Our contract-spraying customers want a six-rotor spraying drone that carries 30 L (30 kg) of crop spray over small, hilly plots where a tractor can't go. We'd build about 300 a year. It has to fly on the packs they already own: 51.8 V, 28 Ah, 10.1 kg, 180 mm wide, 260 long and 125 high. In loaded hover it may draw 8.7 kW, one charge has to last 0.13 h at that load, and a full tank must be sprayed out in that time. Each rotor should reach 265 N for climbs and gusts.

Two people lift it off a pickup, so keep it under 45 kg with the pack in and the tank empty. For the road it has to fit a 1.5 m square and stay under 950 mm high, and nobody should have to unplug anything to get it there. It must stand safely on a 15 degree bank. It gets hosed down and lives in dust and pesticide, so IP65, with spray lines good for 3.5 bar. The farmer must be able to see how full it is, and to change a broken arm or motor in the yard with hand tools.

Aim for a build cost of about €6,000 without the pack. We're a metalworking and plastics shop. We don't lay up carbon, and the people who mould our big hollow parts can't mould metal inserts in.

The designer's answer:

**What the brief asks of the structure**

I budget 36.3 kg with pack and empty tank, so take-off is 66.3 kg, or 650 N. That is 108 N a rotor in hover. At peak, 6 x 265 = 1,590 N, 2.4 times the weight. The arms, hub and drives are sized for 265 N at each rotor.

**Decisions**

1. **Power sets the propeller: 914 mm.** For a given lift, hover power is inversely proportional to diameter. A 762 mm propeller would allow shorter arms, but would turn 8.7 kW into 8.7 x 914/762 = 10.4 kW. With rotors 1,050 mm from the centre, neighbours are also 1,050 mm apart, which leaves 136 mm between discs.

2. **The arms fold sideways.** Fixed arms would span over 2.2 m. Arms that pull off would pack small, but each move would mean parting six power plugs, six signal plugs and four hoses. I put a vertical hinge 595 mm out. Each arm swings 120 degrees into a moulded cradle on its neighbour, with its blades laid along it. The folded circle is about 1.32 m.

3. **A screwed sleeve carries the flight load, not the hinge pin.** At peak the fold sees 265 N x 0.455 m = 121 N m. Over the pin's 22 mm length that is a couple of at least 5.5 kN, too much for a 5 mm pin. So two turned 7075 sockets butt face to face, and a 6061 sleeve with a 56 x 4 square thread bridges the split and draws them together by hand. Keeping the faces shut at 121 N m takes some 14 kN, more than a hand gives, so a tightening tool or a tapered seat must be worked out before release.

4. **Tubes are 40 x 1.5 mm in 7075-T6.** We can't lay up carbon. At the mouth of the root clamp, 265 N x 0.877 m = 232 N m on a section modulus of 1,683 mm³ gives 138 MPa, against a yield near 500. Fatigue at the clamp's edge isn't covered, and needs a cyclic test. The 37 mm bore also takes the leads and hose, coiled to 34 mm for slack at the fold.

5. **The hub is two 2.5 mm plates with six clamp blocks between them.** A root moment of 242 N m across plates 50.5 mm apart puts 4.8 kN into each plate, or 800 N on each of six M4 screws. The blocks are sawn from one hollow extrusion, which costs less than milling 1,800 a year from solid.

6. **The pack sits on the tank, under the hub.** On the upper plate it would stand higher than the antenna, with leads of 170 A and more beside the compass. Below, it rests in a lipped tray, is strapped down, and comes out forwards.

7. **The tank hangs between splayed legs.** Four clamps, bored at the legs' 20 degree lean, hold its ears. The legs spread downwards, so the tank can't slide down them. It is rotomoulded HDPE with a 3.5 mm wall, since 300 a year doesn't pay for a blow mould. Ten blind M5 inserts are pressed hot into closed pockets. Slots and large holes in the parts they hold take up the tank's shrinkage. Marks on the neck show 20, 25 and 30 L. The back of the neck ends just below the 20 L level, which would leave two thirds of a load unread, so notches on both flanks show 5, 10 and 15 L, at 103, 66 and 36 mm below the belt line. By estimate the tank holds 5.1 L up to the lowest, then 13.4 dm² x 37 mm = 5.0 L and 16.7 dm² x 30 mm = 5.0 L. The notches are open downwards, so they leave the mould freely.

8. **The gear is one tube size and one tee.** Legs, skids, stays and cross tube are 25 x 1.2 mm 7075. Ten tees use twenty identical moulded halves. One leg at its socket, with a quarter of the weight and no help from the ties, sees 163 N x 0.222 m = 36 N m, or 71 MPa. A 3 g landing gives about 213 MPa, and double on one skid; the ties' share has to be worked out.

**Each drive, need against capacity**

- Motor: direct drive, 100 rpm/V, so 0.0955 N m per ampere. The rated 5 N m takes 52 A in the phases and the 12 N m peak takes 126 A. The controller isn't shown to stand either: its transistors, copper and cooling are still to be worked out.
- Hover needs an estimated 4.6 to 4.8 N m at 2,500 rpm. At 4.7 N m, six drives give 7.4 kW at the shafts.
- Bearings: two 6001. The lower one is fixed and takes the 265 N thrust, against a static rating of about 2.4 kN. The upper one slides on a wave spring.
- Blades: the pull at 3,900 rpm is an estimated 3.7 kN each. A class 12.9 shoulder screw carries it, held in the hub below and in a plate above: bent over 17 mm, it sees at most 313 MPa, against a yield of 1,080. The moulded eye is weaker; its fatigue and creep need a sum and a spin test.

**Spray and power**

Four nozzles of 1.1 L/min empty 30 L in 6.8 minutes; 0.13 h is 7.8. The bought pump gives 5 L/min and relieves at 3.5 bar. Hoses are polyurethane, in push-in fittings on the pressure side.

Hover takes 8,700 / 51.8 = 168 A, 28 A a pod. Two 25 mm² leads feed a distribution board in the hub, and each arm has 8 mm² leads on 60 A plugs. Stators, magnets, cells, pump, nozzles, radar, radio and flight controller are bought.

**Making it**

- Plates, controller covers and tray: laser cut, with the tray's lips bent. Holes that need a close fit come from jigs.
- Root blocks and pod clamps: extruded, sawn, slit and drilled.
- Sockets, sleeves, motor bases, caps and shafts: turned, then milled where needed.
- Controller housings: die-cast, 1,800 a year, with draft on walls and fins.
- Blades, lenses, tees, cradles, canopy, skirt and tank caps: injection moulded. The cap threads are chased on a lathe, which saves unscrewing cores.
- Propeller hubs, cover brackets and tank clamps: milled from block.
- Arm and gear tubes: sawn and drilled.
- Flat seals: cut on steel-rule dies.

**Assembly and service**

1. Fit blocks, leg sockets, board and electronics to the lower plate, then close it with the upper plate.
2. Build the drives and arms on the bench. Push each arm into its block and plug in its leads.
3. Fit the skirt, legs and skids, then the equipped tank.
4. Add drop rods, nozzles, hoses, canopy and propellers, and last the pack.

For a broken arm, unscrew the antenna, take off the canopy, part the arm's plugs and any hose, remove the locating screw and slacken three pinch screws. A drive comes off with six M3 screws and unplugs as it lifts. Its phase leads are soldered, so motor and controller are changed together.

**Check against the brief**

- 30 L payload: met in volume; the tank holds an estimated 39 L to the brim. Carrying the 30 kg safely waits for the stronger motors.
- Pack: met; the tray leaves 2.5 mm on each side.
- 45 kg: not shown yet. The budget is 36.3 kg, and the aluminium plates and tubes may add some 3 kg. That leaves 5.7 kg for stronger motors and fuses, so the parts' masses must be added up before release and the first aircraft must be weighed.
- 1.5 m folded: met, about 1.32 m over the stowed blades.
- 950 mm high: met, about 860 mm over the blade tips.
- Packing without unplugging: no plug has to be parted; how well leads and hose stand repeated folding is to be tested.
- 15 degree bank: met; with an estimated centre of gravity 620 mm up when empty, on skids 600 mm long, it tips at about 25 degrees.
- 265 N a rotor: to be tested.
- 8.7 kW: likely missed, to be tested. Three kilos over budget would add about 7 percent, giving some 9.3 kW before the stronger motors' extra weight. Would the buyer accept that? If not, the frame must lose those three kilos and whatever the stronger motors and fuses add.
- 0.13 h: to be tested; 8.7 kW x 0.13 h = 1.13 kWh of the pack's 1.45, or 1.21 at 9.3 kW.
- Spraying out in that time: met at the nozzles' rated flow, with one minute left for flying out and back.
- IP65 and 3.5 bar: to be tested. So is what pesticide does to the polycarbonate lenses and ASA covers.
- Seeing how full it is: to be tested; there are marks every 5 L from 5 to 30 L, but the level has to show through 3.5 mm of white HDPE. The flanks lean in under the tank, so their marks have to be read from about 2 m away.
- Arm and motor changes by hand tools: met; hex keys fit every screw named above.
- €6,000: not costed; parts, tooling and labour must be priced before release. The extruded clamps, common gear tube and tee, rotomoulded tank and chased threads serve it.

Weak spots: hover uses almost all of the motors' rated 5 N m, and the 3 kg that aluminium may add would take it to that limit. An overheated motor drops the aircraft, so it needs a higher rating, worked out for 69.3 kg, its own extra weight, hot days and long climbs. The pods have no fuses of their own; the pack has one. A chafed arm lead could burn before that blows, so each arm needs one, sized for peak current and 8 mm² leads, on a distribution board laid out anew to make room. There is no stop button: the radio disarms the motors, and pulling the main plug isolates the aircraft. Nobody can safely reach that plug under turning blades, so the flight controller is also set to stop the motors when the link is lost on the ground.

**Motors, fuses and sleeve tightening still missing**

The stronger motors, the arm fuses and the sleeves' tightening tool or tapered seat aren't in the model that follows. All three hold up release.

design.py (build123d, millimetres) builds the pieces and their assembly, and ends with product, the parts list, where each made piece names the folder of its shop programs. Its other words: bodies: what moves as one, the first standing still; joins: how the copies of a body hold; joints: a tree, each at 0 in the pose drawn; stops: copies that meet at the end of a range; followers: pushed along until they touch; cables: drawn only; order: each copy with the way it comes from, and how far; show: about six seconds of the product at work; limbs: a latch, tab or flap that bends as part of its piece; carries: the load of its use; yearly: how many are made in a year; spec: the ratings, loads, sizes and flows of such a product; drives: what moves each axis; tools: tool points with their payload; balances: it walks, flies, swims or balances. Part 1 of 4:

FILE: design.py
"""Six-rotor 30 L crop sprayer. The nose points to -y; arms are numbered anticlockwise from +x."""

import math
from functools import cache

from build123d import *


# ---------------------------------------------------------------- main sizes
ARM_Z = 719  # arm axes above the floor
ROTOR_R = 1050
ARM_ANGLES = range(0, 360, 60)
SPRAY_ARMS = (0, 3, 4, 5)
CLOCKWISE_ARMS, ANTICLOCKWISE_ARMS = (0, 2, 4), (1, 3, 5)
PROP_ANGLES = (70, 165, 10, 116, 131, 46)
TUBE_D, TUBE_WALL = 40, 1.5
PITCH = {3: 0.5, 4: 0.7, 5: 0.8, 6: 1.0}
CLEAR = {3: 3.4, 4: 4.5, 5: 5.5, 6: 6.6}
UP, DOWN = (0, 0, 1), (0, 0, -1)
ON_BASE = (Align.CENTER, Align.CENTER, Align.MIN)
SIDES = (1, -1)

# ---------------------------------------------------------------- hub (z from the arm axes), its core
PLATE_T, PLATE_Z = 2.5, 24
PLATE_ARM_R, PLATE_SIDE_R, PLATE_TONGUE_R = 176, 174, 191
ACCESS_R = 97
BLOCK_R, BLOCK_D, BLOCK_FLAT, BLOCK_LUG, BLOCK_SLIT = (103, 173), 45, 33, (33, 8), 2  # BLOCK_LUG: reach and half height
BLOCK_SCREW_R, BLOCK_SCREW_Y, BLOCK_PINCH_R, BLOCK_PINCH_Y, ACCESS_HOLE = (110, 138, 166), 12, (114, 138, 162), 27.5, 9
CLAMP_BORE, CLAMP_LEAD_IN = TUBE_D + 0.2, 0.8  # of root block and pod clamp, before their slits are drawn shut
KEY_DOWEL, KEY_NOTCH, KEY_IN = (4, 6), 4.1, 7  # a dowel in a notch stops and clocks each end of an arm, where the tube bears no bending
BRACKET_Y, BRACKET_W, BRACKET_T, BRACKET_IN, BRACKET_SCREW_R = 66, 14, 3.5, 178, 184
COVER_R, COVER_SIDE_R, COVER_NOSE, COVER_WALL, COVER_DRAFT, COVER_EDGE = 205, 198.5, 224, 2, 3, 5
COVER_BLEND = 0.6 * COVER_WALL  # in the inside corners of both covers
LEDGE_Z, CROWN_Z, CROWN_R, SKIRT_Z, CHIN_Z = 30, 96, 680, -46, -63
SHOULDER, SPINE = (166, 58, 74), (136, 67, 42)  # the canopy's flanks: a point on each, and how far it looks up
COVER_SCREW_Z, SKIRT_OPENING = 9, (310, 264, 75)
SEAM_GAP, SEAM_FREE, APRON_T, APRON_LAP, APRON_SQUEEZE, COLLAR_SQUEEZE = 1, 1.5, 4, 4, 1.1, 0.4  # seals of the hub
WINDOW_W, WINDOW_H, WINDOW_R, COLLAR_T, COLLAR_BORE = 52, 48, 6, 8, 39
LAMP_Z, CAMERA_Z, STEM_D = -15, -44, 12
MAST_AT, MAST_D, MAST_L, MAST_STUD, ANTENNA_LEAD_AT = (-146, 60), 8, 88, 8, (-162, 60)
MAST_FOOT, MAST_DOWEL, MAST_DOWEL_Y = (16, 5), (2, 6), -5.5  # the dowel and a cross screw give the compass its heading
PDB_R, PDB_T, PDB_Z, PDB_SPACER_R, PDB_SPACER_ANGLES = 66, 3, -15, 66, (30, 150, 270)
PDB_TOP = PDB_Z + PDB_T
SOCKET_R, SOCKET_L, PLUG_L, PLUG_W, PLUG_H, POLE_Y = 48, 18, 20, 22, 11, 5.5  # XT120
MAIN_R, MAIN_ANGLE, MAIN_POLE_Y, OUTLET_R, OUTLET_ANGLES = 59, 330, 12.5, 56, (210, 90)
MAIN_LEAD_D, ARM_LEAD_D, PHASE_LEAD_D, SIGNAL_D, COAX_D = 10, 6, 4.5, 2.5, 2  # the first three: silicone wire of 25, 8 and 6 mm2
BOARD_HOLE, MAIN_HOLE, POLE_HOLE, POLE_R, OUTLET_HOLE, OUTLET_POLE_Y = 3.2, 7, 4.2, 52, 1.8, 2.5
GROMMET_D, PUMP_GROMMET_AT, SMALL_GROMMET_D, CAMERA_HOLE_AT, COAX_HOLE_AT, LEAD_GRIP_R = 22, (-84, -48), 11, (0, -178), (88, 51), 135
TANK_LEADS = {"pump": (-4, 0, 5), "throttle": (0, -5, SIGNAL_D), "meter": (4.5, -1, 3.5), "radar": (1, 4.5, 3.5)}  # place in the grommet, and diameter
GLAND_D, GLAND_AF, GLAND_STUD, GLAND_L, LEAD_SQUEEZE = 16, 20, 8, 20, 0.4  # M16 x 1.5
FC_SIZE, TAPE_T = (48, 72, 20), 1

# ---------------------------------------------------------------- arm (x from the split of its hinge)
FOLD_R, PIN_Y, PIN_D, FOLD_ANGLE = 595, 19.5, 5, 120
SOCKET_OD, SOCKET_BORE, HINGE_BORE, PILOT_D = 48, 40.3, 30, 52  # the bore takes drawn tube of 40 +-0.15 and a film of glue
INNER_L, INNER_SEAT, RIM_L = 115, 18, 4
OUTER_L, OUTER_SEAT, PILOT_L = 70, 14, 22
THREAD_D, THREAD_PITCH, THREAD_FROM, THREAD_TO = 56, 4, -41, -21  # square thread
THREAD_GROOVE, THREAD_ROOT, NUT_CREST, NUT_ROOT = 2.15, 52.2, 52.6, 56.4
THREAD_CHAMFER = 2  # each end of a square thread is chamfered to its root, so that it doesn't run out in a fin
SCREW_START, NUT_START = THREAD_FROM - 2 * THREAD_PITCH, THREAD_FROM - 1.5 * THREAD_PITCH + 0.14  # drawn tight, flank on flank
EAR_R, EAR_IN, EAR_OUT, EAR_PLAY, EAR_STEP, EAR_Y, EAR_SEAT = 5, 6, 11, 0.1, 12, 3, 4  # knuckle
SLEEVE_D, SLEEVE_FROM, SLEEVE_TO, SLEEVE_NOSE_D, SLEEVE_TRAVEL = 64, -43, 33, 54, 64
SLEEVE_PLAY, SLEEVE_RELIEF = 0.08, (-20.5, -14.5)
SLEEVE_LEAD_IN = 1  # a cone at the mouth of the sleeve's close bore lifts the outer socket into line
DRAG_CORD, DRAG_D, DRAG_GROOVE = 1.5, SOCKET_OD + 2.6, (25, 25 + THREAD_GROOVE)  # O-ring 48 x 1.5 that keeps the sleeve from shaking loose
FLUTES, FLUTE_D, FLUTE_DEPTH, FLUTE_FROM = 12, 14, 1.5, -33
INNER_SCREW_X, SADDLE_SCREW_X, SADDLE_SCREW_ANGLE, SET_SCREW_X = (-100, -62), -84, 55, 56
TUBE_ROOT_R, POD_TUBE_END, POD_GRIP_X = 100, 20, -35
JAW_T, JAW_POST, JAW_UNDER = 3, 4, [(33, 22), (-2, 27), (-7.8, 24.2), (-11.8, 19.6), (-26, 26)]  # the cradle's catch, from root to lead-in
SHELF_Y, SHELF_RAMP, SHELF_T = -8, (-26, 6), 5  # the cradle's shelf under the lens: where its flat ends, and the end and drop of its ramp
HOSE_SLOT, INNER_SLOT_R, OUTER_SLOT_X = (44, 10), 252, -205
CRADLE_T, CRADLE_WALL, CRADLE_RIB, CRADLE_X, CRADLE_RIBS, SADDLE_X, SADDLE_ANGLE = 16, 3, 2.4, 60, (41, 55, 69), (-109, -72), 72
CRADLE_BLEND = CRADLE_WALL / 2

# ---------------------------------------------------------------- pod (origin where motor and arm axes cross)
BARREL_X, BARREL_D, BARREL_TOP, SADDLE_W = (-62, 50), 47, 22.5, 34
SLIT, LUG_Y, LUG_Z, LUG_R, FOOT_Z, LUG_X = 2, 8, -35.5, 3.5, (-37, -42), (-55, 35)
PINCH_X, PINCH_Z = (-44, -14, 16), -29.5
SIDE_SLOT_X, SIDE_SLOT, SIDE_HOLE_X, LENS_SCREW_X = (-38, 12), (18, 5), (-20, -2), 44
SADDLE_SCREWS = [(x, s * 13) for x in (-52, 4) for s in SIDES]
WIRE_PORT_X, WIRE_PORT = 29, (17, 27, 3.5)
COVER_TOP, CASE_GASKET_T, CASE_GASKET_FREE, CASE_GASKET_W = 25, 0.8, 1, 4
CASE_X, CASE_W, CASE_Z, CASE_TOP, CASE_WALL, CASE_ROOF, CASE_DRAFT, CASE_CHAMFER = (-98, 50), 64, COVER_TOP + CASE_GASKET_T, 50, 2.2, 3, 1.5, 9
CASE_SCREWS, CASE_BOSS = [(x, s * 28) for x in (-88, -35, 16) for s in SIDES], (10, 4)
CASE_LAND_D, CASE_GASKET_GRIP = 5, 0.2  # a land at each screw holds the gasket and seats through it on the cover
FIN_X, FIN_H, FIN_T, FINS, FIN_STEP = (-96, -61), 11, 2.4, 8, 8.2
ESC_X, ESC_W, ESC_T, ESC_Z = (-94, 42), 46, 2, 43  # controller board
ESC_SCREWS = [(x, s * 19) for x in (-90, 37) for s in SIDES]
PHASE_X, PHASE_Y, PHASE_HOLE, PHASE_PAD_HOLE, LEAD_X = -34, (-11, 0, 11), 6, 3.5, WIRE_PORT_X - 1.5
PAD_X, PAD_W, PAD_GAP, PAD_FREE = (-84, -46), 34, 1.2, 1.5  # a pedestal under the fins squeezes the pad by a fifth
MOTOR_D, MOTOR_PCD = 112, 44
BASE_FOOT_D, BASE_CONE_Z, BASE_RIM_Z, BASE_BOSS_D, POST_D = 86, 58, 61, 53, 36
BASE_FLOORS = ((84, 52), (106, 58))  # diameter and level of the dish's two steps
VENTS, VENT_W, VENT_R = 18, 5, (45, 50.5)
DRAIN_HOLE, DRAIN_R, DRAIN_ANGLES = 5, 39, (65, 90, 115, 245, 270, 295)  # they empty the dish beside the housing
STATOR_D, STATOR_Z, STATOR_H, STATOR_TEETH, MAGNETS, KEY_R = 96, 64, 20, 36, 42, 22
BEARING_D, BEARING_BORE, BEARING_W, BEARING_Z, LAND_D = 28, 12, 8, (57, 78), 25  # two 6001 bearings
PRELOAD_GAP = 1.5  # the lower bearing is fixed and takes the thrust; the upper one slides on a wave spring
YOKE_ID, YOKE_Z, YOKE_EDGE = 107, 62, 0.3
CAP_Z, CAP_TOP, CAP_SPIGOT, CAP_ROOM_D, CAP_BOSS, CAP_ROOF, CAP_NOSE_D = 86, 98, 2, 103, (40, 90), 95.5, 16
CAP_VENTS, CAP_VENT_Z, CAP_VENT_H, CAP_VENT_D, CAP_VENT_R = 12, 90.5, 4, 20, 59
PROP_PCD, PIVOT_X, PIVOT_D, HUB_ARM_R, HUB_BLOCK, HUB_BLOCK_R, HUB_BORE = 30, 37, 8, 12, 40, 10, 18
SHAFT_HEAD_D, SHAFT_PILOT = HUB_BORE - 0.05, 4  # the head centres the propeller hub
HUB_SEAT, WAVE_GAP, WASHER_T, ROOT_T, ROOT_D, TOP_PLATE_T = 113, 0.7, 1.6, 11.7, 32, 3
PIVOT_SEAT, BUSH_D, BUSH_COLLAR = 3, 12, (20, 3)  # the shoulder is let into the hub, and runs in a moulded-in bush
HUB_TOP = HUB_SEAT + WAVE_GAP + ROOT_T + WASHER_T
BLADE_EDGE, BLADE_STOW = 0.9, (-90, 90)
BLADE_SKIN, BLADE_FLUTE_W, BLADE_FLUTE_END, BLADE_FLUTES = 3.3, 2.6, 70, ((9, 8), (11, 1.3), (9.5, -5.3))  # where each flute under the shank begins
BLADE_ROWS = [  # from the pivot: x, y and z of the leading edge, y and z of the trailing edge, thickness; it cones upward, so that its pull cancels its lift's bending
    (8, 13.5, 0, -13.5, 0, 11), (22, 15, 1.5, -15, 0.5, 11), (45, 17, 6, -23, -3, 9), (75, 20, 11, -42, -14, 6.2),
    (105, 22, 12, -52, -18, 5), (150, 22, 12.5, -51, -11.5, 4.4), (220, 20, 13.5, -45, -1.5, 3.8), (300, 17, 16, -38, 7, 3.2),
    (370, 14, 18.5, -33, 12.5, 2.6), (402, 10, 19.5, -31, 14.5, 2.2), (420, -4, 18.5, -30, 15.5, 1.8)]
LENS_D, LENS_CUP_D, LENS_WALL, LENS_SPIGOT, LENS_RING, LENS_L, LENS_RIBS = 48, 39.8, 2, 11, 19, 32, 16
LENS_TAB = (18, 40, 17)  # width, drop, length
LENS_BLEND, LENS_RIB_ROOT = LENS_WALL / 2, LENS_WALL / 4
LAMP_BOARD_D, LAMP_BOARD_Z, LAMP_BOARD_T, LAMP_SCREW_Y, LAMP_HOLE = 33, 14, 1.6, 12.5, 2.4

# ---------------------------------------------------------------- drop rod and nozzle (z from the arm axis)
ROD_X, ROD_D, ROD_WALL, ROD_Z, ROD_BORE = -6, 16, 1, (-46, -235), 16.15
FLANGE_D, FLANGE_H, FLANGE_FLOOR, FLANGE_SCREW_X, ROD_SOCKET_D, ROD_SOCKET_Z = 42, 14, 3.5, 15.5, 24, -106
ROD_SCREW_Z, ROD_SLOT_Z, ROD_SLOT = (-51, -226), -129, (32, 9)
HOSE_D, HOSE_BORE, HOSE_BEND_Z, HOSE_BEND_R, HOSE_BEND, HOSE_TAIL, CONNECTOR_L, HOSE_GRIP = 8, 5, -148, 30, 55, 22, 38, 12
VALVE_Z, NOZZLE_CAP_Z, NOZZLE_TIP_Z = -258, -276, -306

# ---------------------------------------------------------------- landing gear (s runs down the leg from the lower plate)
LEG_X, LEG_Y, LEG_ANGLE, LEG_D, LEG_WALL = 125, 80, 20, 25, 1.2
LEG_BORE = LEG_D + 0.25  # for drawn tube of 25 +-0.1 and a film of glue
LEG_TOP_Z = -PLATE_Z - PLATE_T
FOAM_D, FOAM_WALL, FOAM_L, SKID_L = 42, 8.9, 185, 600
SKID_S = (ARM_Z + LEG_TOP_Z - FOAM_D / 2) / math.cos(math.radians(LEG_ANGLE))
STAY_S = SKID_S - 82  # side stays, and the cross tube that ties them
AERIAL_S, AERIAL_D, AERIAL_L = 72, 10, 90
LEG_HEAD_D, LEG_HEAD_S, LEG_SOCKET_D, LEG_SEAT_S, LEG_SOCKET_S, LEG_BOLT_S, LEG_SCREW = 46, 20, 31, 20, 66, 48, 11
TEE_WALL, TEE_GAP, TEE_RUN, TEE_BRANCH, TEE_BOLT, TEE_SEAT, TEE_PAD = 3, 0.4, 22, 42, 30, 13, 16.5
TEE_END_LEAN = 4  # the halves of the mould shut on each other at its three ends

# ---------------------------------------------------------------- tank (z from its belt line)
TANK_Z, TANK_WALL, TANK_EDGE, TANK_RIM, TANK_BLEND = -365, 3.5, 12, 5.5, 2
TANK_W, TANK_NOSE, TANK_TAIL, TANK_TOP, TANK_BOTTOM = 196, -255, 215, 122, -172
SEAT_Z, SEAT_W, SEAT_REAR = 104, 104, 132
CHIN_AT, CHIN_ANGLE = (0, TANK_NOSE + 2, -50), 50
EAR_X, EAR_TOP, EAR_BOTTOM, TANK_SCREW_X = 227, 13, -22, 208
EAR_SLEEVE, EAR_WASHER = (9, 6.4), (22, 6.6, 2)  # a bolt passes up through a moulded tube in each ear, which rests on its washer
LEVELS, LEVEL_MARK = (-8, 19, 47), (30, 2, 0.6)  # marks for 20, 25 and 30 L on the back of the neck
FLANK_LEVELS, FLANK_MARK, FLANK = (-103, -66, -36), 1.2, (-26, 34)  # notches for 5, 10 and 15 L, and their height; where the flanks turn in under the tank, and how far
NECK_Y, NECK_R, NECK_Z, FILLER_D, FILLER_TOP = 300, 72, 138, 123, 154
NECK_PITCH, NECK_RIDGE, NECK_THREAD, CAP_GROOVE, CAP_PLAY = 6, (2.2, 1.8), (-13, -1), 3, 0.8  # both necks
DRAIN_Y, DRAIN_D, DRAIN_Z, DOME = -60, 43, -198, 7
INSERT_D, INSERT_L, INSERT_RIM, INSERT_WALL, INSERT_THREAD = 9, 12, 2, 3.1, (2, -9)  # blind M5 inserts, pressed hot into closed pockets that form on pins
TRAY_SLOT, PUMP_PLATE_HOLE, RADAR_SLOT = (8.5, 6.6), 7, (8, 5.5)  # room for the tank's shrinkage, which moves its inserts 3.2 in 300, 1.7 in 116 and 1.3 in 60
INSERT_WASHER = (15, 5.3, 2)  # DIN 7349, over the tray's slots and the pump plate's holes
TANK_CLAMP_H, TANK_CLAMP_WALL, TANK_CLAMP_W, TANK_CLAMP_EAR, TANK_CLAMP_SLIT, TANK_PINCH_X = 12, 3, 13, 27, 3, 22
CAP_WALL, CAP_SKIRT, CAP_RELIEF, GASKET_D = 2.5, 15, (-5, -0.5), FILLER_D + 4  # the gasket snaps in behind the thread
GASKET_T, GASKET_FREE, STRAINER_RIM = 2, 3, 2.5  # as squeezed by a cap; the sponge gasket and the strainer's rim as made
TRAY_Y, TRAY_W, TRAY_T = (-188, 124), 200, 2
LIP_H, LIP_R, LIP_W, LIP_PLAY, LIP_RELIEF, SIDE_LIP_Y = 9, 2, 44, 2.5, 3, (-130, 70)
TRAY_SCREWS = [(s * 42, y) for y in (-176, 112) for s in SIDES]
PACK_W, PACK_Y, PACK_H, PACK_PLUG_AT = 180, (-160, 100), 125, (72, -176)  # the pack, strapped on its seat for flight
PACK_Z = SEAT_Z + INSERT_RIM + TRAY_T
STRAP_Y, STRAP_W, STRAP_T = (-85, 25), 25, 1.5
PUMP_PLATE_T, PUMP_ALONG, PUMP_AXIS, PUMP_PORT_Y, PUMP_PORT_X = 4, 75, 30, -55, 42
PUMP_PLATE_SCREWS = [(s * 39, y) for y in (50, -36) for s in SIDES]
PUMP_SCREWS = [(s * 32, y) for y in (24, -12) for s in SIDES]
SUCTION_D, SUCTION_BORE, ELBOW_DROP, ELBOW_X, METER_X, BARB_D = 12, 8, 26, 32, (-122, -66), 9
SPLITTER_S, BRANCH_S = 125, 275
TIE_S, BUNDLE_D, BUNDLE = (290, 100), 10, {"pump": (15.3, 0), "throttle": (19.5, -2.8), "meter": (19.9, 1.8)}  # leads tied to the left front leg: y and z from its axis
RADAR_Y, RADAR_SIZE, RADAR_FOOT, RADAR_SCREW_Y = 85, (58, 44, 52), 4, 30


# ================================================================ shared features
def polar(r, angle):
    return r * math.cos(math.radians(angle)), r * math.sin(math.radians(angle))


def ring_of(r, count, start=0):
    return [polar(r, start + 360 * k / count) for k in range(count)]


def tan(angle):
    return math.tan(math.radians(angle))


def facing(at, way):
    """A place whose z axis points along way."""
    return Plane(origin=at, z_dir=way).location


def carried(place, point=(0, 0, 0)):
    return (place * Pos(*point)).position


def turned(place, way):
    return carried(place, way) - place.position


def drilled(at, way, d, depth, **more):
    return {"at": tuple(at), "along": tuple(way), "d": d, "depth": depth, **more}


def tapped(at, way, m, depth, blind=False):
    """A tapped hole; a blind one is drilled three pitches deeper than its thread."""
    return drilled(at, way, m - PITCH[m], depth + 3 * PITCH[m], tap=m, tap_depth=depth, blind=blind)


def cut_holes(table):
    """Cuts a table of holes out of the part that is being built."""
    for hole in table:
        way, r = Vector(hole["along"]).normalized(), hole["d"] / 2
        with Locations(facing(Vector(hole["at"]) - way, way)):
            Cylinder(hole.get("tap", hole.get("ream", hole["d"])) / 2, hole.get("tap_depth", hole["depth"]) + 1, align=ON_BASE, mode=Mode.SUBTRACT)
            if hole.get("blind"):
                Cylinder(r, hole["depth"] + 1, align=ON_BASE, mode=Mode.SUBTRACT)
                with Locations((0, 0, hole["depth"] + 1)):
                    Cone(r, 0, r / tan(59), align=ON_BASE, mode=Mode.SUBTRACT)


def lathe(profile, axis="Z"):
    """The solid of a closed (diameter, length) profile."""
    with BuildPart() as part:
        with BuildSketch(Plane.XZ):
            Polygon(*[(d / 2, s) if axis == "Z" else (s, d / 2) for d, s in profile], align=None)
        revolve(axis=Axis.Z if axis == "Z" else Axis.X)
    return part.part


def block(x, y, z, mode=Mode.ADD):
    """A box between the given pairs of faces."""
    with Locations(tuple(sum(pair) / 2 for pair in (x, y, z))):
        Box(*(abs(b - a) for a, b in (x, y, z)), mode=mode)


def peg(at, way, d, length, mode=Mode.ADD):
    with Locations(facing(at, way)):
        Cylinder(d / 2, length, align=ON_BASE, mode=mode)


def drafted_peg(at, way, d, length, draft=1, mode=Mode.ADD):
    """A round boss or core pin, d across at its root."""
    with Locations(facing(at, way)):
        Cone(d / 2, d / 2 - length * tan(draft), length, align=ON_BASE, mode=mode)


def facet(point, azimuth, elevation):
    """A flat face through point; it looks toward azimuth, and up by elevation."""
    level, rise = polar(1, elevation)
    return Vector(point), Vector(*polar(level, azimuth), rise)


def radial(r, z, azimuths, elevation):
    return [facet((*polar(r, a), z), a, elevation) for a in azimuths]


def both_sides(*facets):
    return [(Vector(s * p.X, p.Y, p.Z), Vector(s * n.X, n.Y, n.Z)) for p, n in facets for s in SIDES]


def faceted(facets, edge, wall=0.0):
    """The convex body inside the facets, its edges rounded to edge; with wall, the room inside it."""
    with BuildPart() as part:
        Box(1400, 1400, 1400)
        for point, normal in facets:
            split(bisect_by=Plane(origin=point - normal * edge, z_dir=normal), keep=Keep.BOTTOM)
        offset(amount=edge - wall, kind=Kind.ARC)
    return part.part


def helical_groove(d0, d1, width, pitch, first, turns, frame=Plane.XY):
    """Turns of a right-hand square groove about the frame's z axis; its middle crosses the frame's +x at height first."""
    with BuildPart() as turn:
        with BuildSketch(Plane.XZ) as section:
            with Locations(((d0 + d1) / 4, 0)):
                Rectangle((d1 - d0) / 2, width)
        sweep(section.sketch, Edge.make_helix(pitch, pitch, (d0 + d1) / 4), is_frenet=True)
    return [frame.location * Pos(0, 0, first + k * pitch) * turn.part for k in range(turns)]


def tube(d, wall, x0, x1):
    return lathe([(d - 2 * wall, x0), (d, x0), (d, x1), (d - 2 * wall, x1)], "X")


def ring(d, bore, z0, z1):
    return lathe([(bore, z0), (d, z0), (d, z1), (bore, z1)])


# ================================================================ frames
HUB = Pos(0, 0, ARM_Z)
SPOKES = [Rot(0, 0, a) for a in ARM_ANGLES]
ARMS = [HUB * spoke for spoke in SPOKES]
HINGES = [arm * Pos(FOLD_R, 0, 0) for arm in ARMS]
PODS = [arm * Pos(ROTOR_R, 0, 0) for arm in ARMS]
PROPS = [HUB * Pos(*polar(ROTOR_R, a), 0) * Rot(0, 0, turn) for a, turn in zip(ARM_ANGLES, PROP_ANGLES)]
DROPS = [PODS[k] * Pos(ROD_X, 0, 0) for k in SPRAY_ARMS]
LEG_TOPS = [Rot(0, 0, a) * Pos(LEG_X, s * LEG_Y, LEG_TOP_Z) for a in (0, 180) for s in SIDES]
LEG_LEAN = Rot(0, 90 - LEG_ANGLE, 0)  # x runs down the leg, z outward
LEGS = [HUB * top * LEG_LEAN for top in LEG_TOPS]
GEAR = [HUB * Rot(0, 0, a) * Pos(LEG_X, 0, LEG_TOP_Z) * LEG_LEAN for a in (0, 180)]
TANK = HUB * Pos(0, 0, TANK_Z)
CHIN = Pos(*CHIN_AT) * Rot(180 - CHIN_ANGLE, 0, 0) * Pos(0, -PUMP_ALONG, 0)  # y up the slope, z outward
PUMP = CHIN * Pos(0, 0, INSERT_RIM + PUMP_PLATE_T)
BRACKETS = [SPOKES[k] * Pos(0, s * BRACKET_Y, 0) for k, s in ((1, 1), (2, -1), (4, 1), (5, -1))]
LENS = Pos(BARREL_X[1], 0, 0) * Rot(0, 90, 0)  # z along the arm, x downward
FOLDED = Rot(0, 0, -60) * Pos(FOLD_R, PIN_Y, 0) * Rot(0, 0, FOLD_ANGLE) * Pos(ROTOR_R - FOLD_R, -PIN_Y, 0)  # the neighbour's pod, stowed
CRADLE = Pos(-FOLD_R, 0, 0) * FOLDED * Pos(CRADLE_X, 0, 0)


# ================================================================ hub
def plate_outline():
    """Twelve sides, and a tongue at nose and tail for the cover brackets."""
    with BuildSketch() as outline:
        RegularPolygon(PLATE_ARM_R, 6, major_radius=False, rotation=30)
        RegularPolygon(PLATE_SIDE_R, 6, major_radius=False, mode=Mode.INTERSECT)
        with BuildSketch(mode=Mode.PRIVATE) as tongue:
            half = [carried(Rot(0, 0, 60), (r, y, 0)) for r, y in ((PLATE_ARM_R - 20, 25), (PLATE_TONGUE_R, 54), (PLATE_TONGUE_R, 76))]
            Polygon(*[(p.X, p.Y) for p in half], *[(-p.X, p.Y) for p in half[::-1]], align=None)
        with PolarLocations(0, 2):
            add(tongue.sketch)
        fillet(outline.vertices(), 3)
    return outline.sketch


def flat(places):
    return [(p.position.X, p.position.Y) for p in places]


BLOCK_FIXINGS = [(r, s * BLOCK_SCREW_Y) for r in BLOCK_SCREW_R for s in SIDES]
BLOCK_SCREWS = flat(spoke * Pos(*at) for spoke in SPOKES for at in BLOCK_FIXINGS)
BLOCK_PINCHES = flat(spoke * Pos(r, BLOCK_PINCH_Y) for spoke in SPOKES for r in BLOCK_PINCH_R)
BRACKET_SCREWS = flat(b * Pos(BRACKET_SCREW_R, 0) for b in BRACKETS)
LEG_SCREW_PLACES = [(a * LEG_SCREW, b * LEG_SCREW) for a in SIDES for b in SIDES]
LEG_SCREWS = flat(top * Pos(*p) for top in LEG_TOPS for p in LEG_SCREW_PLACES)
PDB_SPACERS = [polar(PDB_SPACER_R, a) for a in PDB_SPACER_ANGLES]
GLANDS = [Rot(0, 0, MAIN_ANGLE) * Pos(MAIN_R, s * MAIN_POLE_Y) for s in SIDES]
SMALL_GROMMETS = [CAMERA_HOLE_AT, *[(s * COAX_HOLE_AT[0], COAX_HOLE_AT[1]) for s in SIDES]]
LOCATING_SCREWS = ring_of(BLOCK_SCREW_R[0], 6)
MAST_DOWEL_AT = (MAST_AT[0], MAST_AT[1] + MAST_DOWEL_Y)


def pierce(points, d):
    with Locations(*points):
        Circle(d / 2, mode=Mode.SUBTRACT)


def make_lower_plate():
    with BuildPart() as part:
        with BuildSketch():
            add(plate_outline())
            pierce(BLOCK_SCREWS + LEG_SCREWS, CLEAR[4])
            pierce(BRACKET_SCREWS + PDB_SPACERS, CLEAR[3])
            pierce([PUMP_GROMMET_AT], GROMMET_D)
            pierce(flat(GLANDS), GLAND_D + 0.3)
            pierce(SMALL_GROMMETS, SMALL_GROMMET_D)
        extrude(amount=PLATE_T)
    return part.part


UPPER_PLATE_HOLES = [drilled((*MAST_DOWEL_AT, PLATE_T), DOWN, MAST_DOWEL[0] + 0.1, PLATE_T + 2)]


def make_upper_plate(drill=True):
    with BuildPart() as part:
        with BuildSketch() as opening:
            RegularPolygon(ACCESS_R, 12, major_radius=False, rotation=15)
            fillet(opening.vertices(), 10)
        with BuildSketch() as plan:
            add(plate_outline())
            add(opening.sketch, mode=Mode.SUBTRACT)
            pierce(BLOCK_SCREWS + LOCATING_SCREWS + [MAST_AT], CLEAR[4])
            pierce(BRACKET_SCREWS, CLEAR[3])
            pierce(BLOCK_PINCHES + LEG_SCREWS, ACCESS_HOLE)  # a key reaches the screws below
            pierce(ring_of(140, 2, 90), 50)
        extrude(plan.sketch, amount=PLATE_T)
        cut_holes(UPPER_PLATE_HOLES if drill else [])
    return part.part


def root_block_section():
    """The extrusion: a barrel with a flat for each plate, and a lug that is yet to be slit."""
    reach, half = BLOCK_LUG
    with BuildSketch() as section:
        Circle(BLOCK_D / 2)
        Rectangle(BLOCK_FLAT, 2 * PLATE_Z)
        with Locations((reach / 2, 0)):
            Rectangle(reach, 2 * half)
        fillet(section.vertices(), 1)
        Circle(CLAMP_BORE / 2, mode=Mode.SUBTRACT)
    return section.sketch


def lead_in(x, way):
    """Chamfers the mouth at x of a clamp's bore, which runs on along way."""
    add(lathe([(0, x), (CLAMP_BORE + 2 * CLAMP_LEAD_IN, x), (CLAMP_BORE - 2, x + way * (CLAMP_LEAD_IN + 1)), (0, x + way * (CLAMP_LEAD_IN + 1))], "X"), mode=Mode.SUBTRACT)


def key_hole(x, z):
    return drilled((x, 0, z), (0, 0, -math.copysign(1, z)), KEY_DOWEL[0] - 0.2, 9, ream=KEY_DOWEL[0] - 0.02)


ROOT_KEY_R = TUBE_ROOT_R + KEY_IN
ROOT_BLOCK_HOLES = [
    *(tapped((r, y, s * PLATE_Z), (0, 0, -s), 4, 10) for r, y in BLOCK_FIXINGS for s in SIDES),
    *(drilled((r, BLOCK_PINCH_Y, BLOCK_LUG[1]), DOWN, CLEAR[5], BLOCK_LUG[1] - 0.8) for r in BLOCK_PINCH_R),
    *(tapped((r, BLOCK_PINCH_Y, -BLOCK_LUG[1]), UP, 5, BLOCK_LUG[1] + 0.8) for r in BLOCK_PINCH_R),
    tapped((BLOCK_SCREW_R[0], 0, PLATE_Z), DOWN, 4, 7), key_hole(ROOT_KEY_R, -PLATE_Z)]


def make_root_block():
    """It passes an arm's bending into both plates; with its pinch screws slack and the locating screw out, the arm pulls out alone."""
    with BuildPart() as part:
        with BuildSketch(Plane.YZ.offset(BLOCK_R[0])):
            add(root_block_section())
        extrude(amount=BLOCK_R[1] - BLOCK_R[0])
        block(BLOCK_R, (0, BLOCK_LUG[0]), (-BLOCK_SLIT / 2, BLOCK_SLIT / 2), Mode.SUBTRACT)
        lead_in(BLOCK_R[1], -1)
        cut_holes(ROOT_BLOCK_HOLES)
    return part.part


def wall_at(r, z):
    """The point at height z on a cover's wall that is r from the centre at the seam, and the way the wall looks."""
    return Vector(r - abs(z) * tan(COVER_DRAFT), 0, z), Vector(1, 0, math.copysign(tan(COVER_DRAFT), z)).normalized()


def bracket_section():
    """A channel whose web follows the drafted walls of canopy and skirt."""
    face = COVER_R - COVER_WALL / math.cos(math.radians(COVER_DRAFT))
    top, web, inner = face - PLATE_Z * tan(COVER_DRAFT), face - 5.5, PLATE_Z - BRACKET_T
    half = [(top, PLATE_Z), (BRACKET_IN, PLATE_Z), (BRACKET_IN, inner), (web, inner)]
    with BuildSketch() as section:
        Polygon((face, 0), *half, *[(r, -z) for r, z in half[::-1]], align=None)
        fillet(section.vertices().filter_by(lambda v: abs(v.X - web) < 0.01), 5.5)
        fillet(section.vertices().filter_by(lambda v: abs(v.Y) > inner - 0.01 and not BRACKET_IN + 1 < v.X < web), 1)
    return section.sketch


COVER_SCREWS = [wall_at(COVER_R, s * COVER_SCREW_Z) for s in SIDES]
BRACKET_HOLES = [*(tapped((BRACKET_SCREW_R, 0, s * PLATE_Z), (0, 0, -s), 3, 6) for s in SIDES), *(tapped(p - n * COVER_WALL, -n, 3, 8) for p, n in COVER_SCREWS)]


def make_cover_bracket():
    with BuildPart() as part:
        with BuildSketch(Plane.XZ):
            add(bracket_section())
        extrude(amount=BRACKET_W / 2, both=True)
        cut_holes(BRACKET_HOLES)
    return part.part


def cover_walls(side):
    lean = side * COVER_DRAFT
    return [*radial(COVER_R, 0, ARM_ANGLES, lean), *radial(COVER_SIDE_R, 0, (30, 150, 210, 330), lean), *radial(COVER_NOSE, 0, (90, 270), lean), facet((0, 0, -side * 20), 0, -side * 90)]


@cache
def canopy_body(wall=0.0):
    """A low drum with a ledge over each arm, under a hood whose raised, crowned spine runs down to nose and tail."""
    diagonals = (30, 150, 210, 330)
    drum = cover_walls(1) + radial(COVER_R, LEDGE_Z, ARM_ANGLES, 75) + radial(COVER_SIDE_R, LEDGE_Z, diagonals, 75) + [facet((0, 0, LEDGE_Z + 12), 0, 90)]
    hood = cover_walls(1) + radial(184, 38, (0, 180), 42) + radial(190, LEDGE_Z, diagonals, 31) + radial(168, 64, diagonals, 63)
    hood += radial(COVER_NOSE - 2, 42, (90, 270), 45) + [facet((0, 0, CROWN_Z + 20), 0, 90)]
    shoulders, spine = (hood + radial(x, z, (0, 180), elevation) for x, z, elevation in (SHOULDER, SPINE))
    with BuildPart() as part:
        add(faceted(shoulders, COVER_EDGE, wall))
        for lobe in (spine, drum):
            add(faceted(lobe, COVER_EDGE, wall))
            if not wall:
                fillet(part.edges(Select.NEW), COVER_BLEND)
        with Locations((0, 0, CROWN_Z - CROWN_R)):
            Sphere(CROWN_R - wall, rotation=(0, 90, 0), mode=Mode.INTERSECT)
        if wall:
            fillet(part.edges(Select.NEW), COVER_BLEND)
        split(bisect_by=Plane.XY, keep=Keep.TOP)
    return part.part


@cache
def skirt_body(wall=0.0):
    """A bevelled tub with a chin under the nose."""
    tub = cover_walls(-1) + radial(COVER_R, -LEDGE_Z, ARM_ANGLES, -63) + radial(COVER_SIDE_R, -LEDGE_Z, (30, 150, 210, 330), -63) + [facet((0, 0, SKIRT_Z), 0, -90)]
    chin = cover_walls(-1) + radial(COVER_R - 2, -40, (240, 300), -24) + both_sides(facet((84, 0, CHIN_Z), 0, -55)) + [facet((0, -160, CHIN_Z), 90, -45), facet((0, 0, CHIN_Z), 0, -90)]
    with BuildPart() as part:
        add(faceted(tub, COVER_EDGE, wall))
        add(faceted(chin, COVER_EDGE, wall))
        if not wall:
            fillet(part.edges(Select.NEW), COVER_BLEND)
        split(bisect_by=Plane.XY, keep=Keep.BOTTOM)
    return part.part


def window_corners(more=0.0):
    """The window round an arm root; its sides lean for the mould."""
    w, h = WINDOW_W / 2 + more, WINDOW_H / 2 + more
    return [(w + 1, 0), (w, h), (-w, h), (-w - 1, 0), (-w, -h), (w, -h)]


def window_outline(more=0.0):
    with BuildSketch() as window:
        Polygon(*window_corners(more), align=None)
        fillet(window.vertices().filter_by(lambda v: abs(v.Y) > 1), WINDOW_R + more)
    return window.sketch


def arm_windows():
    for spoke in SPOKES:
        with BuildSketch(Plane(spoke * Plane.YZ.location).offset(COVER_R - 12)) as window:
            add(window_outline())
        extrude(window.sketch, amount=20, mode=Mode.SUBTRACT)


def cover_holes(side):
    point, way = COVER_SCREWS[side < 0]
    return [drilled(carried(b, point), turned(b, -way), CLEAR[3], 5) for b in BRACKETS]


NOSE = [Rot(0, 0, 270) * facing(*wall_at(COVER_NOSE, z)) for z in (LAMP_Z, CAMERA_Z)]
CANOPY_HOLES = cover_holes(1)
SKIRT_HOLES = cover_holes(-1) + [drilled(at.position, turned(at, DOWN), STEM_D + 0.2, 8) for at in NOSE]


def make_canopy(drill=True):
    with BuildPart() as part:
        add(canopy_body())
        add(canopy_body(COVER_WALL), mode=Mode.SUBTRACT)
        split(bisect_by=Plane.XY.offset(SEAM_GAP), keep=Keep.TOP)
        arm_windows()
        drafted_peg((*MAST_AT, LEDGE_Z), UP, MAST_D + 2.5, 60, mode=Mode.SUBTRACT)
        drafted_peg((*ANTENNA_LEAD_AT, LEDGE_Z), UP, 6, 60, mode=Mode.SUBTRACT)
        cut_holes(CANOPY_HOLES if drill else [])
    return part.part


def make_skirt(drill=True):
    with BuildPart() as part:
        add(skirt_body())
        add(skirt_body(COVER_WALL), mode=Mode.SUBTRACT)
        arm_windows()
        with BuildSketch(Plane.XY.offset(-LEDGE_Z - 2)) as opening:  # for legs and leads
            RectangleRounded(*SKIRT_OPENING)
            with Locations(*[(a * (LEG_X + 8), b * LEG_Y) for a in SIDES for b in SIDES]):
                Circle(31)
        extrude(amount=-16, mode=Mode.SUBTRACT)
        cut_holes(SKIRT_HOLES if drill else [])
    return part.part


def make_root_collar():
    with BuildPart() as part:
        with BuildSketch():
            add(window_outline(COLLAR_SQUEEZE))
            pierce([(0, 0)], COLLAR_BORE)
        extrude(amount=COLLAR_T)
    return part.part


def seam_seal(angle):
    """Foam tape on the skirt's rim between two arms, drawn at its free height."""
    with BuildPart() as part:
        with BuildSketch() as rim:
            add(skirt_body().faces().sort_by(Axis.Z)[-1])
            add(skirt_body(COVER_WALL).faces().sort_by(Axis.Z)[-1], mode=Mode.SUBTRACT)
            Polygon((0, 0), polar(400, angle - 30), polar(400, angle + 30), align=None, mode=Mode.INTERSECT)
            with PolarLocations(COVER_R, 6):
                Rectangle(40, WINDOW_W + 2, mode=Mode.SUBTRACT)
        extrude(rim.sketch, amount=SEAM_FREE)
    return part.part


APRON_Z = -PLATE_Z - PLATE_T - APRON_T + APRON_SQUEEZE


def make_skirt_seal():
    """A foam apron, wedged between the skirt's bevel and the rim of the lower plate."""
    z = APRON_Z + APRON_T / 2 - 1
    r, side_r, nose = (at - COVER_WALL + z * tan(COVER_DRAFT) + COLLAR_SQUEEZE for at in (COVER_R, COVER_SIDE_R, COVER_NOSE))
    with BuildPart() as part:
        with BuildSketch() as plan:
            RegularPolygon(r, 6, major_radius=False, rotation=30)
            for angle, reach in ((30, side_r), (90, nose), (150, side_r)):
                Rectangle(2 * reach, 600, rotation=angle, mode=Mode.INTERSECT)
            fillet(plan.vertices(), COVER_EDGE - COVER_WALL)
            add(offset(plate_outline(), -APRON_LAP, kind=Kind.INTERSECTION, mode=Mode.PRIVATE), mode=Mode.SUBTRACT)
            pierce([(a * (LEG_X + 1), b * LEG_Y) for a in SIDES for b in SIDES], LEG_HEAD_D + 2)
        extrude(plan.sketch, amount=APRON_T)
    return part.part


MAST_TOP, MAST_SCREW_Z = MAST_L + MAST_STUD, MAST_STUD / 2
MAST_HOLES = [tapped((0, 0, 0), UP, 4, 9, blind=True), drilled((0, MAST_DOWEL_Y, 0), UP, MAST_DOWEL[0] - 0.1, MAST_FOOT[1] + 3, ream=MAST_DOWEL[0] - 0.02),
              tapped((0, MAST_D / 2, MAST_L + MAST_SCREW_Z), (0, -1, 0), 3, MAST_D + 1.5)]
MAST_PROFILE = [(0, 0), (MAST_FOOT[0], 0), MAST_FOOT, (MAST_D, MAST_FOOT[1]), (MAST_D, MAST_TOP - 0.6), (MAST_D - 1.2, MAST_TOP), (0, MAST_TOP)]


def make_antenna_mast():
    with BuildPart() as part:
        add(lathe(MAST_PROFILE))
        cut_holes(MAST_HOLES)
    return part.part


def make_distribution_board():
    with BuildPart() as part:
        with BuildSketch() as plan:
            RegularPolygon(PDB_R, 6, major_radius=False, rotation=30)
            fillet(plan.vertices(), 4)
            pierce(PDB_SPACERS, BOARD_HOLE)
            pierce(flat(GLANDS), MAIN_HOLE)
            pierce(flat(spoke * Pos(POLE_R, s * POLE_Y) for spoke in SPOKES for s in SIDES), POLE_HOLE)
            pierce(flat(Rot(0, 0, a) * Pos(OUTLET_R, s * OUTLET_POLE_Y) for a in OUTLET_ANGLES for s in SIDES), OUTLET_HOLE)
        extrude(amount=PDB_T)
    return part.part


# ================================================================ arm
def round_the_arm(x, angle, r):
    """The point at x on a cylinder of radius r round the arm, angle from +y toward +z, and the way in."""
    y, z = polar(1, angle)
    return (x, r * y, r * z), (0, -y, -z)


INNER_FIXINGS = [(x, 0) for x in INNER_SCREW_X]
SADDLE_FIXINGS = [(SADDLE_SCREW_X, 180 + s * SADDLE_SCREW_ANGLE) for s in SIDES]
OUTER_FIXINGS = [(SET_SCREW_X, a) for a in (90, 270)]
INNER_TUBE_X, OUTER_TUBE_X = (TUBE_ROOT_R - FOLD_R, -INNER_SEAT), (OUTER_SEAT, ROTOR_R - FOLD_R + POD_TUBE_END)
INNER_SLOT, OUTER_SLOT = INNER_SLOT_R - FOLD_R, ROTOR_R - FOLD_R + OUTER_SLOT_X
POD_FIXINGS = [(x, a) for x in SIDE_HOLE_X for a in (0, 180)]
POD_KEY_X = POD_TUBE_END - KEY_IN
INNER_KEY, OUTER_KEY = ROOT_KEY_R - FOLD_R, ROTOR_R - FOLD_R + POD_KEY_X
INNER_TUBE_HOLES = [drilled(*round_the_arm(x, a, TUBE_D / 2), 4.2, 5) for x, a in INNER_FIXINGS + SADDLE_FIXINGS + [(BLOCK_SCREW_R[0] - FOLD_R, 90)]]
OUTER_TUBE_HOLES = [*(drilled(*round_the_arm(x, a, TUBE_D / 2), 4.2, 5) for x, a in OUTER_FIXINGS), *(drilled(*round_the_arm(ROTOR_R - FOLD_R + x, a, TUBE_D / 2), 3.2, 5) for x, a in POD_FIXINGS)]


def arm_tube(span, slot_x, slot_side, key_x, key_side, table):
    """A tube with a slot for the hose and a notch for its key; the sides are the ways that these look."""
    end = min(span, key=lambda x: abs(x - key_x))
    with BuildPart() as part:
        add(tube(TUBE_D, TUBE_WALL, *span))
        with BuildSketch(Plane((0, 0, 0), (1, 0, 0), slot_side)):
            with Locations((slot_x, 0)):
                SlotOverall(*HOSE_SLOT)
        extrude(amount=TUBE_D, mode=Mode.SUBTRACT)
        with BuildSketch(Plane((0, 0, 0), (1, 0, 0), key_side)):
            with Locations((end, 0)):
                SlotCenterToCenter(2 * KEY_IN, KEY_NOTCH)
        extrude(amount=TUBE_D, mode=Mode.SUBTRACT)
        cut_holes(table)
    return part.part


def make_inner_tube():
    """Its hose slot lies on the neutral axis."""
    return arm_tube(INNER_TUBE_X, INNER_SLOT, (0, -1, 0), INNER_KEY, DOWN, INNER_TUBE_HOLES)


def make_outer_tube():
    return arm_tube(OUTER_TUBE_X, OUTER_SLOT, DOWN, OUTER_KEY, UP, OUTER_TUBE_HOLES)


INNER_SOCKET_OUTSIDE = [(PILOT_D - 1, -INNER_L), (PILOT_D, 0.5 - INNER_L), (PILOT_D, RIM_L - INNER_L), (SOCKET_OD, RIM_L - INNER_L), (SOCKET_OD, THREAD_FROM - 8), (THREAD_D, THREAD_FROM),
                        (THREAD_D, THREAD_TO - THREAD_CHAMFER), (PILOT_D, THREAD_TO), (PILOT_D, EAR_R)]
INNER_SOCKET_INSIDE = [(SOCKET_BORE + 1.6, -INNER_L), (SOCKET_BORE, 0.8 - INNER_L), (SOCKET_BORE, -INNER_SEAT), (HINGE_BORE + 2, -INNER_SEAT), (HINGE_BORE, 1 - INNER_SEAT), (HINGE_BORE, EAR_R)]
OUTER_SOCKET_OUTSIDE = [(SOCKET_OD - 2, OUTER_L), (SOCKET_OD, OUTER_L - 1), (SOCKET_OD, PILOT_L), (PILOT_D - 0.8, PILOT_L), (PILOT_D, PILOT_L - 0.4), (PILOT_D, -EAR_R)]
OUTER_SOCKET_INSIDE = [(SOCKET_BORE + 1, OUTER_L), (SOCKET_BORE, OUTER_L - 0.5), (SOCKET_BORE, OUTER_SEAT), (HINGE_BORE + 2, OUTER_SEAT), (HINGE_BORE, OUTER_SEAT - 1), (HINGE_BORE, -EAR_R)]

INNER_SOCKET_HOLES = [*(tapped(*round_the_arm(x, a, SOCKET_OD / 2), 4, 6) for x, a in INNER_FIXINGS + SADDLE_FIXINGS), drilled((0, PIN_Y, EAR_OUT), DOWN, PIN_D - 0.2, 2 * EAR_OUT + 4, ream=PIN_D + 0.03)]
OUTER_SOCKET_HOLES = [*(tapped(*round_the_arm(x, a, SOCKET_OD / 2), 4, 6) for x, a in OUTER_FIXINGS), drilled((0, PIN_Y, EAR_IN), DOWN, PIN_D - 0.2, 2 * EAR_IN + 4, ream=PIN_D - 0.01)]  # the pin is fast in the thick middle ear, and turns in the two outer ones


def cut_knuckle(way):
    """Takes the end back to the split, all but a round ear about the pin; way is the side it stands out to."""
    with BuildSketch() as waste:
        with Locations((way * EAR_R, 0)):
            Rectangle(2 * EAR_R, SLEEVE_D)
        pierce([(0, PIN_Y)], 2 * EAR_R)
    extrude(waste.sketch, amount=SLEEVE_D / 2, both=True, mode=Mode.SUBTRACT)


def make_inner_socket():
    far = SLEEVE_D / 2
    with BuildPart() as part:
        add(lathe(INNER_SOCKET_OUTSIDE + INNER_SOCKET_INSIDE[::-1], "X"))
        for turn in helical_groove(THREAD_ROOT, THREAD_D + 1, THREAD_GROOVE, THREAD_PITCH, SCREW_START, 8, Plane.YZ):
            add(turn, mode=Mode.SUBTRACT, clean=False)
        cut_knuckle(1)
        block((-EAR_STEP, far), (0, far), (-EAR_IN - EAR_PLAY, EAR_IN + EAR_PLAY), Mode.SUBTRACT)
        for s in SIDES:
            block((-EAR_SEAT, far), (EAR_Y, far), (s * EAR_OUT, s * far), Mode.SUBTRACT)
        cut_holes(INNER_SOCKET_HOLES)
    return part.part


def make_outer_socket():
    far = SLEEVE_D / 2
    with BuildPart() as part:
        add(lathe(OUTER_SOCKET_OUTSIDE + OUTER_SOCKET_INSIDE[::-1], "X"))
        cut_knuckle(-1)
        for s in SIDES:
            block((-far, EAR_STEP), (EAR_Y, far), (s * EAR_IN, s * far), Mode.SUBTRACT)
        cut_holes(OUTER_SOCKET_HOLES)
    return part.part


SLEEVE_OUTSIDE = [(SLEEVE_D - 2, SLEEVE_FROM), (SLEEVE_D, SLEEVE_FROM + 1), (SLEEVE_D, PILOT_L), (SLEEVE_NOSE_D, SLEEVE_TO)]
SLEEVE_INSIDE = [(NUT_ROOT + 1, SLEEVE_FROM), (NUT_CREST, SLEEVE_FROM + 2.4), (NUT_CREST, SLEEVE_RELIEF[0] - THREAD_CHAMFER - 0.1), (NUT_ROOT + 0.4, SLEEVE_RELIEF[0]),
                 (NUT_ROOT + 0.4, SLEEVE_RELIEF[1]), (NUT_CREST, SLEEVE_RELIEF[1]), (PILOT_D + SLEEVE_PLAY, SLEEVE_RELIEF[1] + SLEEVE_LEAD_IN),
                 (PILOT_D + SLEEVE_PLAY, PILOT_L), (SOCKET_OD + 0.4, PILOT_L), (SOCKET_OD + 0.4, SLEEVE_TO)]
FLUTE_R = SLEEVE_D / 2 + FLUTE_D / 2 - FLUTE_DEPTH


def make_lock_sleeve():
    with BuildPart() as part:
        add(lathe(SLEEVE_OUTSIDE + SLEEVE_INSIDE[::-1], "X"))
        for turn in helical_groove(NUT_CREST - 1, NUT_ROOT, THREAD_GROOVE, THREAD_PITCH, NUT_START, 7, Plane.YZ):
            add(turn, mode=Mode.SUBTRACT, clean=False)
        peg((DRAG_GROOVE[0], 0, 0), (1, 0, 0), DRAG_D, DRAG_GROOVE[1] - DRAG_GROOVE[0], Mode.SUBTRACT)
        with BuildSketch(Plane.YZ.offset(FLUTE_FROM)):
            with PolarLocations(FLUTE_R, FLUTES):
                Circle(FLUTE_D / 2)
        extrude(amount=SLEEVE_TO - FLUTE_FROM, mode=Mode.SUBTRACT)
    return part.part


ON_SOCKET = CRADLE.inverse()  # the hinge, seen from its cradle
CRADLE_HOLES = [drilled(carried(ON_SOCKET, at), turned(ON_SOCKET, way), CLEAR[4], 6) for at, way in (round_the_arm(x, a, SOCKET_OD / 2 + CRADLE_WALL) for x, a in SADDLE_FIXINGS)]


def cradle_saddle(span=SADDLE_X):
    """The shell that lies on the inner socket."""
    with BuildPart() as part:
        with BuildSketch(Plane(ON_SOCKET * Plane.YZ.location).offset(span[0])):
            Polygon((0, 0), polar(60, 180 - SADDLE_ANGLE), (-60, 0), polar(60, 180 + SADDLE_ANGLE), align=None)
            Circle(SOCKET_OD / 2 + CRADLE_WALL, mode=Mode.INTERSECT)
            Circle(SOCKET_OD / 2, mode=Mode.SUBTRACT)
        extrude(amount=span[1] - span[0])
    return part.part


def cradle_outline(less=0.0):
    side = [(30, 19.5 - less), (76, 10 - less), (125, 9 - less)]
    return [(13 + less, less - LENS_TAB[1] - SHELF_T), (24 - less, less - LENS_TAB[1] - SHELF_T), (52, less - 18), *[(y, -z) for y, z in side[1:]], *side[::-1], (13 + less, 19.5 - less)]


def shelf_outline():
    """A ramp that lifts the folding arm by the tab of its lens, and the flat on which this rests."""
    top, (tip, drop) = -LENS_TAB[1], SHELF_RAMP
    with BuildSketch() as outline:
        Polygon((18, top), (SHELF_Y, top), (tip, top - drop), (tip, top - drop - 2.5), (SHELF_Y + 2, top - SHELF_T), (18, top - SHELF_T), align=None)
    return outline.sketch


def jaw_outline():
    """A springy finger on a post; its nose drops 4.3 behind the crown of the lens, and a face of 50 degrees holds it there."""
    (root_y, root_z), tip_y = JAW_UNDER[0], JAW_UNDER[-1][0]
    knee, nose, tip = JAW_UNDER[1], JAW_UNDER[-2], JAW_UNDER[-1]
    over = [(root_y + JAW_POST + 2, 15), (root_y + JAW_POST, root_z + JAW_T - 0.6), (knee[0] - 1, knee[1] + JAW_T), (nose[0] - 1, nose[1] + JAW_T + 2.4), (tip[0], tip[1] + JAW_T)]
    with BuildSketch() as outline:
        Polygon(*over, *JAW_UNDER[::-1], (root_y, 15), align=None)
        fillet(outline.vertices().filter_by(lambda v: v.Y > 18 and v.X > tip_y + 1), 1.2)
    return outline.sketch


def make_arm_cradle(drill=True):
    """A ribbed strut with a hollow, a shelf and a catch for the tip of the next arm, when that is folded."""
    hollow, half, lean = LENS_D / 2, CRADLE_T / 2, CRADLE_T * tan(1)
    socket_end, along_socket = carried(ON_SOCKET, (-200, 0, 0)), turned(ON_SOCKET, (1, 0, 0))
    with BuildPart() as pockets:
        with BuildSketch(Plane.YZ.offset(-half)) as cells:
            Polygon(*cradle_outline(CRADLE_RIB + lean), align=None)
            pierce([(0, 0)], 2 * (hollow + CRADLE_RIB))
            with Locations(*[(y, 0) for y in CRADLE_RIBS]):
                Rectangle(CRADLE_RIB, 60, mode=Mode.SUBTRACT)
            fillet(cells.vertices(), CRADLE_BLEND)
        extrude(amount=CRADLE_T - CRADLE_WALL, taper=1)
        peg(socket_end, along_socket, SOCKET_OD + 2 * CRADLE_WALL + 0.2, 200, Mode.SUBTRACT)
        fillet(pockets.edges(Select.NEW).filter_by(lambda e: e.center().X > 0.1 - half) + pockets.edges().group_by(Axis.X)[-1], CRADLE_RIB / 2)
    with BuildPart() as part:
        for x, less in ((half, 0), (-half, lean)):
            with BuildSketch(Plane.YZ.offset(x)):
                Polygon(*cradle_outline(less), align=None)
        loft(ruled=True)
        drafted_peg((-half, 0, 0), (1, 0, 0), 2 * (hollow + lean), CRADLE_T, mode=Mode.SUBTRACT)
        with BuildSketch(Plane.YZ.offset(half)):
            add(jaw_outline())
            add(shelf_outline())
        extrude(amount=-CRADLE_T, taper=0.6)
        fillet(part.edges(Select.NEW).sort_by(Axis.Z)[1:], CRADLE_BLEND)  # the roots of shelf and catch
        peg(socket_end, along_socket, SOCKET_OD + 0.6, 200, Mode.SUBTRACT)
        add(cradle_saddle())
        fillet(part.edges(Select.NEW).sort_by(SortBy.LENGTH)[-2:], CRADLE_BLEND)  # the strut's flanks on the saddle
        add(pockets.part, mode=Mode.SUBTRACT)
        cut_holes(CRADLE_HOLES if drill else [])
    return part.part


# ================================================================ pod
def pod_clamp_section():
    """The extrusion, still closed under the slit."""
    with BuildSketch() as section:
        Circle(BARREL_D / 2)
        with Locations((0, BARREL_TOP / 2)):
            Rectangle(SADDLE_W, BARREL_TOP)
        with Locations((0, FOOT_Z[0] / 2)):
            Rectangle(2 * LUG_Y, -FOOT_Z[0])
        with Locations((0, sum(FOOT_Z) / 2)):
            Rectangle(SADDLE_W, FOOT_Z[0] - FOOT_Z[1])
        with Locations((0, BARREL_TOP + 5)):
            Rectangle(BARREL_D, 10, mode=Mode.SUBTRACT)
        Circle(CLAMP_BORE / 2, mode=Mode.SUBTRACT)
        with Locations((0, FOOT_Z[0] / 2)):
            Rectangle(SLIT, -FOOT_Z[0], mode=Mode.SUBTRACT)
    return section.sketch


ROD_FIXINGS = [(ROD_X + s * FLANGE_SCREW_X, -3) for s in SIDES]
POD_CLAMP_HOLES = [
    *(tapped((x, y, BARREL_TOP), DOWN, 4, 10) for x, y in SADDLE_SCREWS),
    *(drilled((x, -LUG_Y, PINCH_Z), (0, 1, 0), CLEAR[4], LUG_Y - 0.5) for x in PINCH_X),
    *(tapped((x, LUG_Y, PINCH_Z), (0, -1, 0), 4, LUG_Y + 0.5) for x in PINCH_X),
    *(tapped(*round_the_arm(x, a, BARREL_D / 2), 3, 6) for x, a in POD_FIXINGS), key_hole(POD_KEY_X, BARREL_TOP),
    *(tapped((LENS_SCREW_X, s * BARREL_D / 2, 0), (0, -s, 0), 3, 6) for s in SIDES),
    *(tapped((x, y, FOOT_Z[1]), UP, 3, 6.2) for x, y in ROD_FIXINGS)]


def lug_reliefs():
    """What is milled off the lugs at both ends, seen from the side."""
    with BuildSketch() as reliefs:
        with Locations((LUG_X[0] - 20, -BARREL_D / 2 - 20), (LUG_X[1] + 20, -BARREL_D / 2 - 20)):
            RectangleRounded(40, 40, LUG_R)
    return reliefs.sketch


def make_pod_clamp():
    with BuildPart() as part:
        with BuildSketch(Plane.YZ.offset(BARREL_X[0])):
            add(pod_clamp_section())
        extrude(amount=BARREL_X[1] - BARREL_X[0])
        block(BARREL_X, (-SADDLE_W, 0), (FOOT_Z[0], LUG_Z), Mode.SUBTRACT)
        with BuildSketch(Plane.XZ):
            add(lug_reliefs())
            with Locations(*[(x, 0) for x in SIDE_SLOT_X]):
                SlotOverall(*SIDE_SLOT, rotation=90)
        extrude(amount=BARREL_D, both=True, mode=Mode.SUBTRACT)
        with BuildSketch():
            with Locations((WIRE_PORT_X, 0)):
                RectangleRounded(*WIRE_PORT)
        extrude(amount=BARREL_D, mode=Mode.SUBTRACT)
        lead_in(BARREL_X[0], 1)
        lead_in(BARREL_X[1], -1)
        cut_holes(POD_CLAMP_HOLES)
    return part.part


def case_outline(less=0.0):
    (x0, x1), w, c = CASE_X, CASE_W / 2 - less, CASE_CHAMFER - less * 0.6
    with BuildSketch() as outline:
        Polygon((x0 + less, -w), (x1 - less - c, -w), (x1 - less, c - w), (x1 - less, w - c), (x1 - less - c, w), (x0 + less, w), align=None)
        fillet(outline.vertices(), max(4 - less, 1))
    return outline.sketch


def make_controller_cover():
    with BuildPart() as part:
        with BuildSketch():
            add(case_outline())
            pierce(CASE_SCREWS, CLEAR[3])
            pierce(SADDLE_SCREWS, CLEAR[4])
            with Locations((WIRE_PORT_X, 0)):
                RectangleRounded(*WIRE_PORT, mode=Mode.SUBTRACT)
        extrude(amount=COVER_TOP - BARREL_TOP)
    return part.part


def make_housing_gasket():
    with BuildPart() as part:
        with BuildSketch() as room:
            add(case_outline(CASE_GASKET_W))
            pierce(CASE_SCREWS, 2 * CASE_GASKET_W + 1)
        with BuildSketch() as plan:
            add(case_outline())
            add(room.sketch, mode=Mode.SUBTRACT)
            pierce(CASE_SCREWS, CASE_LAND_D - CASE_GASKET_GRIP)
        extrude(plan.sketch, amount=CASE_GASKET_FREE)
    return part.part


MOTOR_SCREWS = ring_of(MOTOR_PCD / 2, 4, 45)
PHASE_HOLES = [(PHASE_X, y) for y in PHASE_Y]
CEILING = CASE_TOP - CASE_ROOF
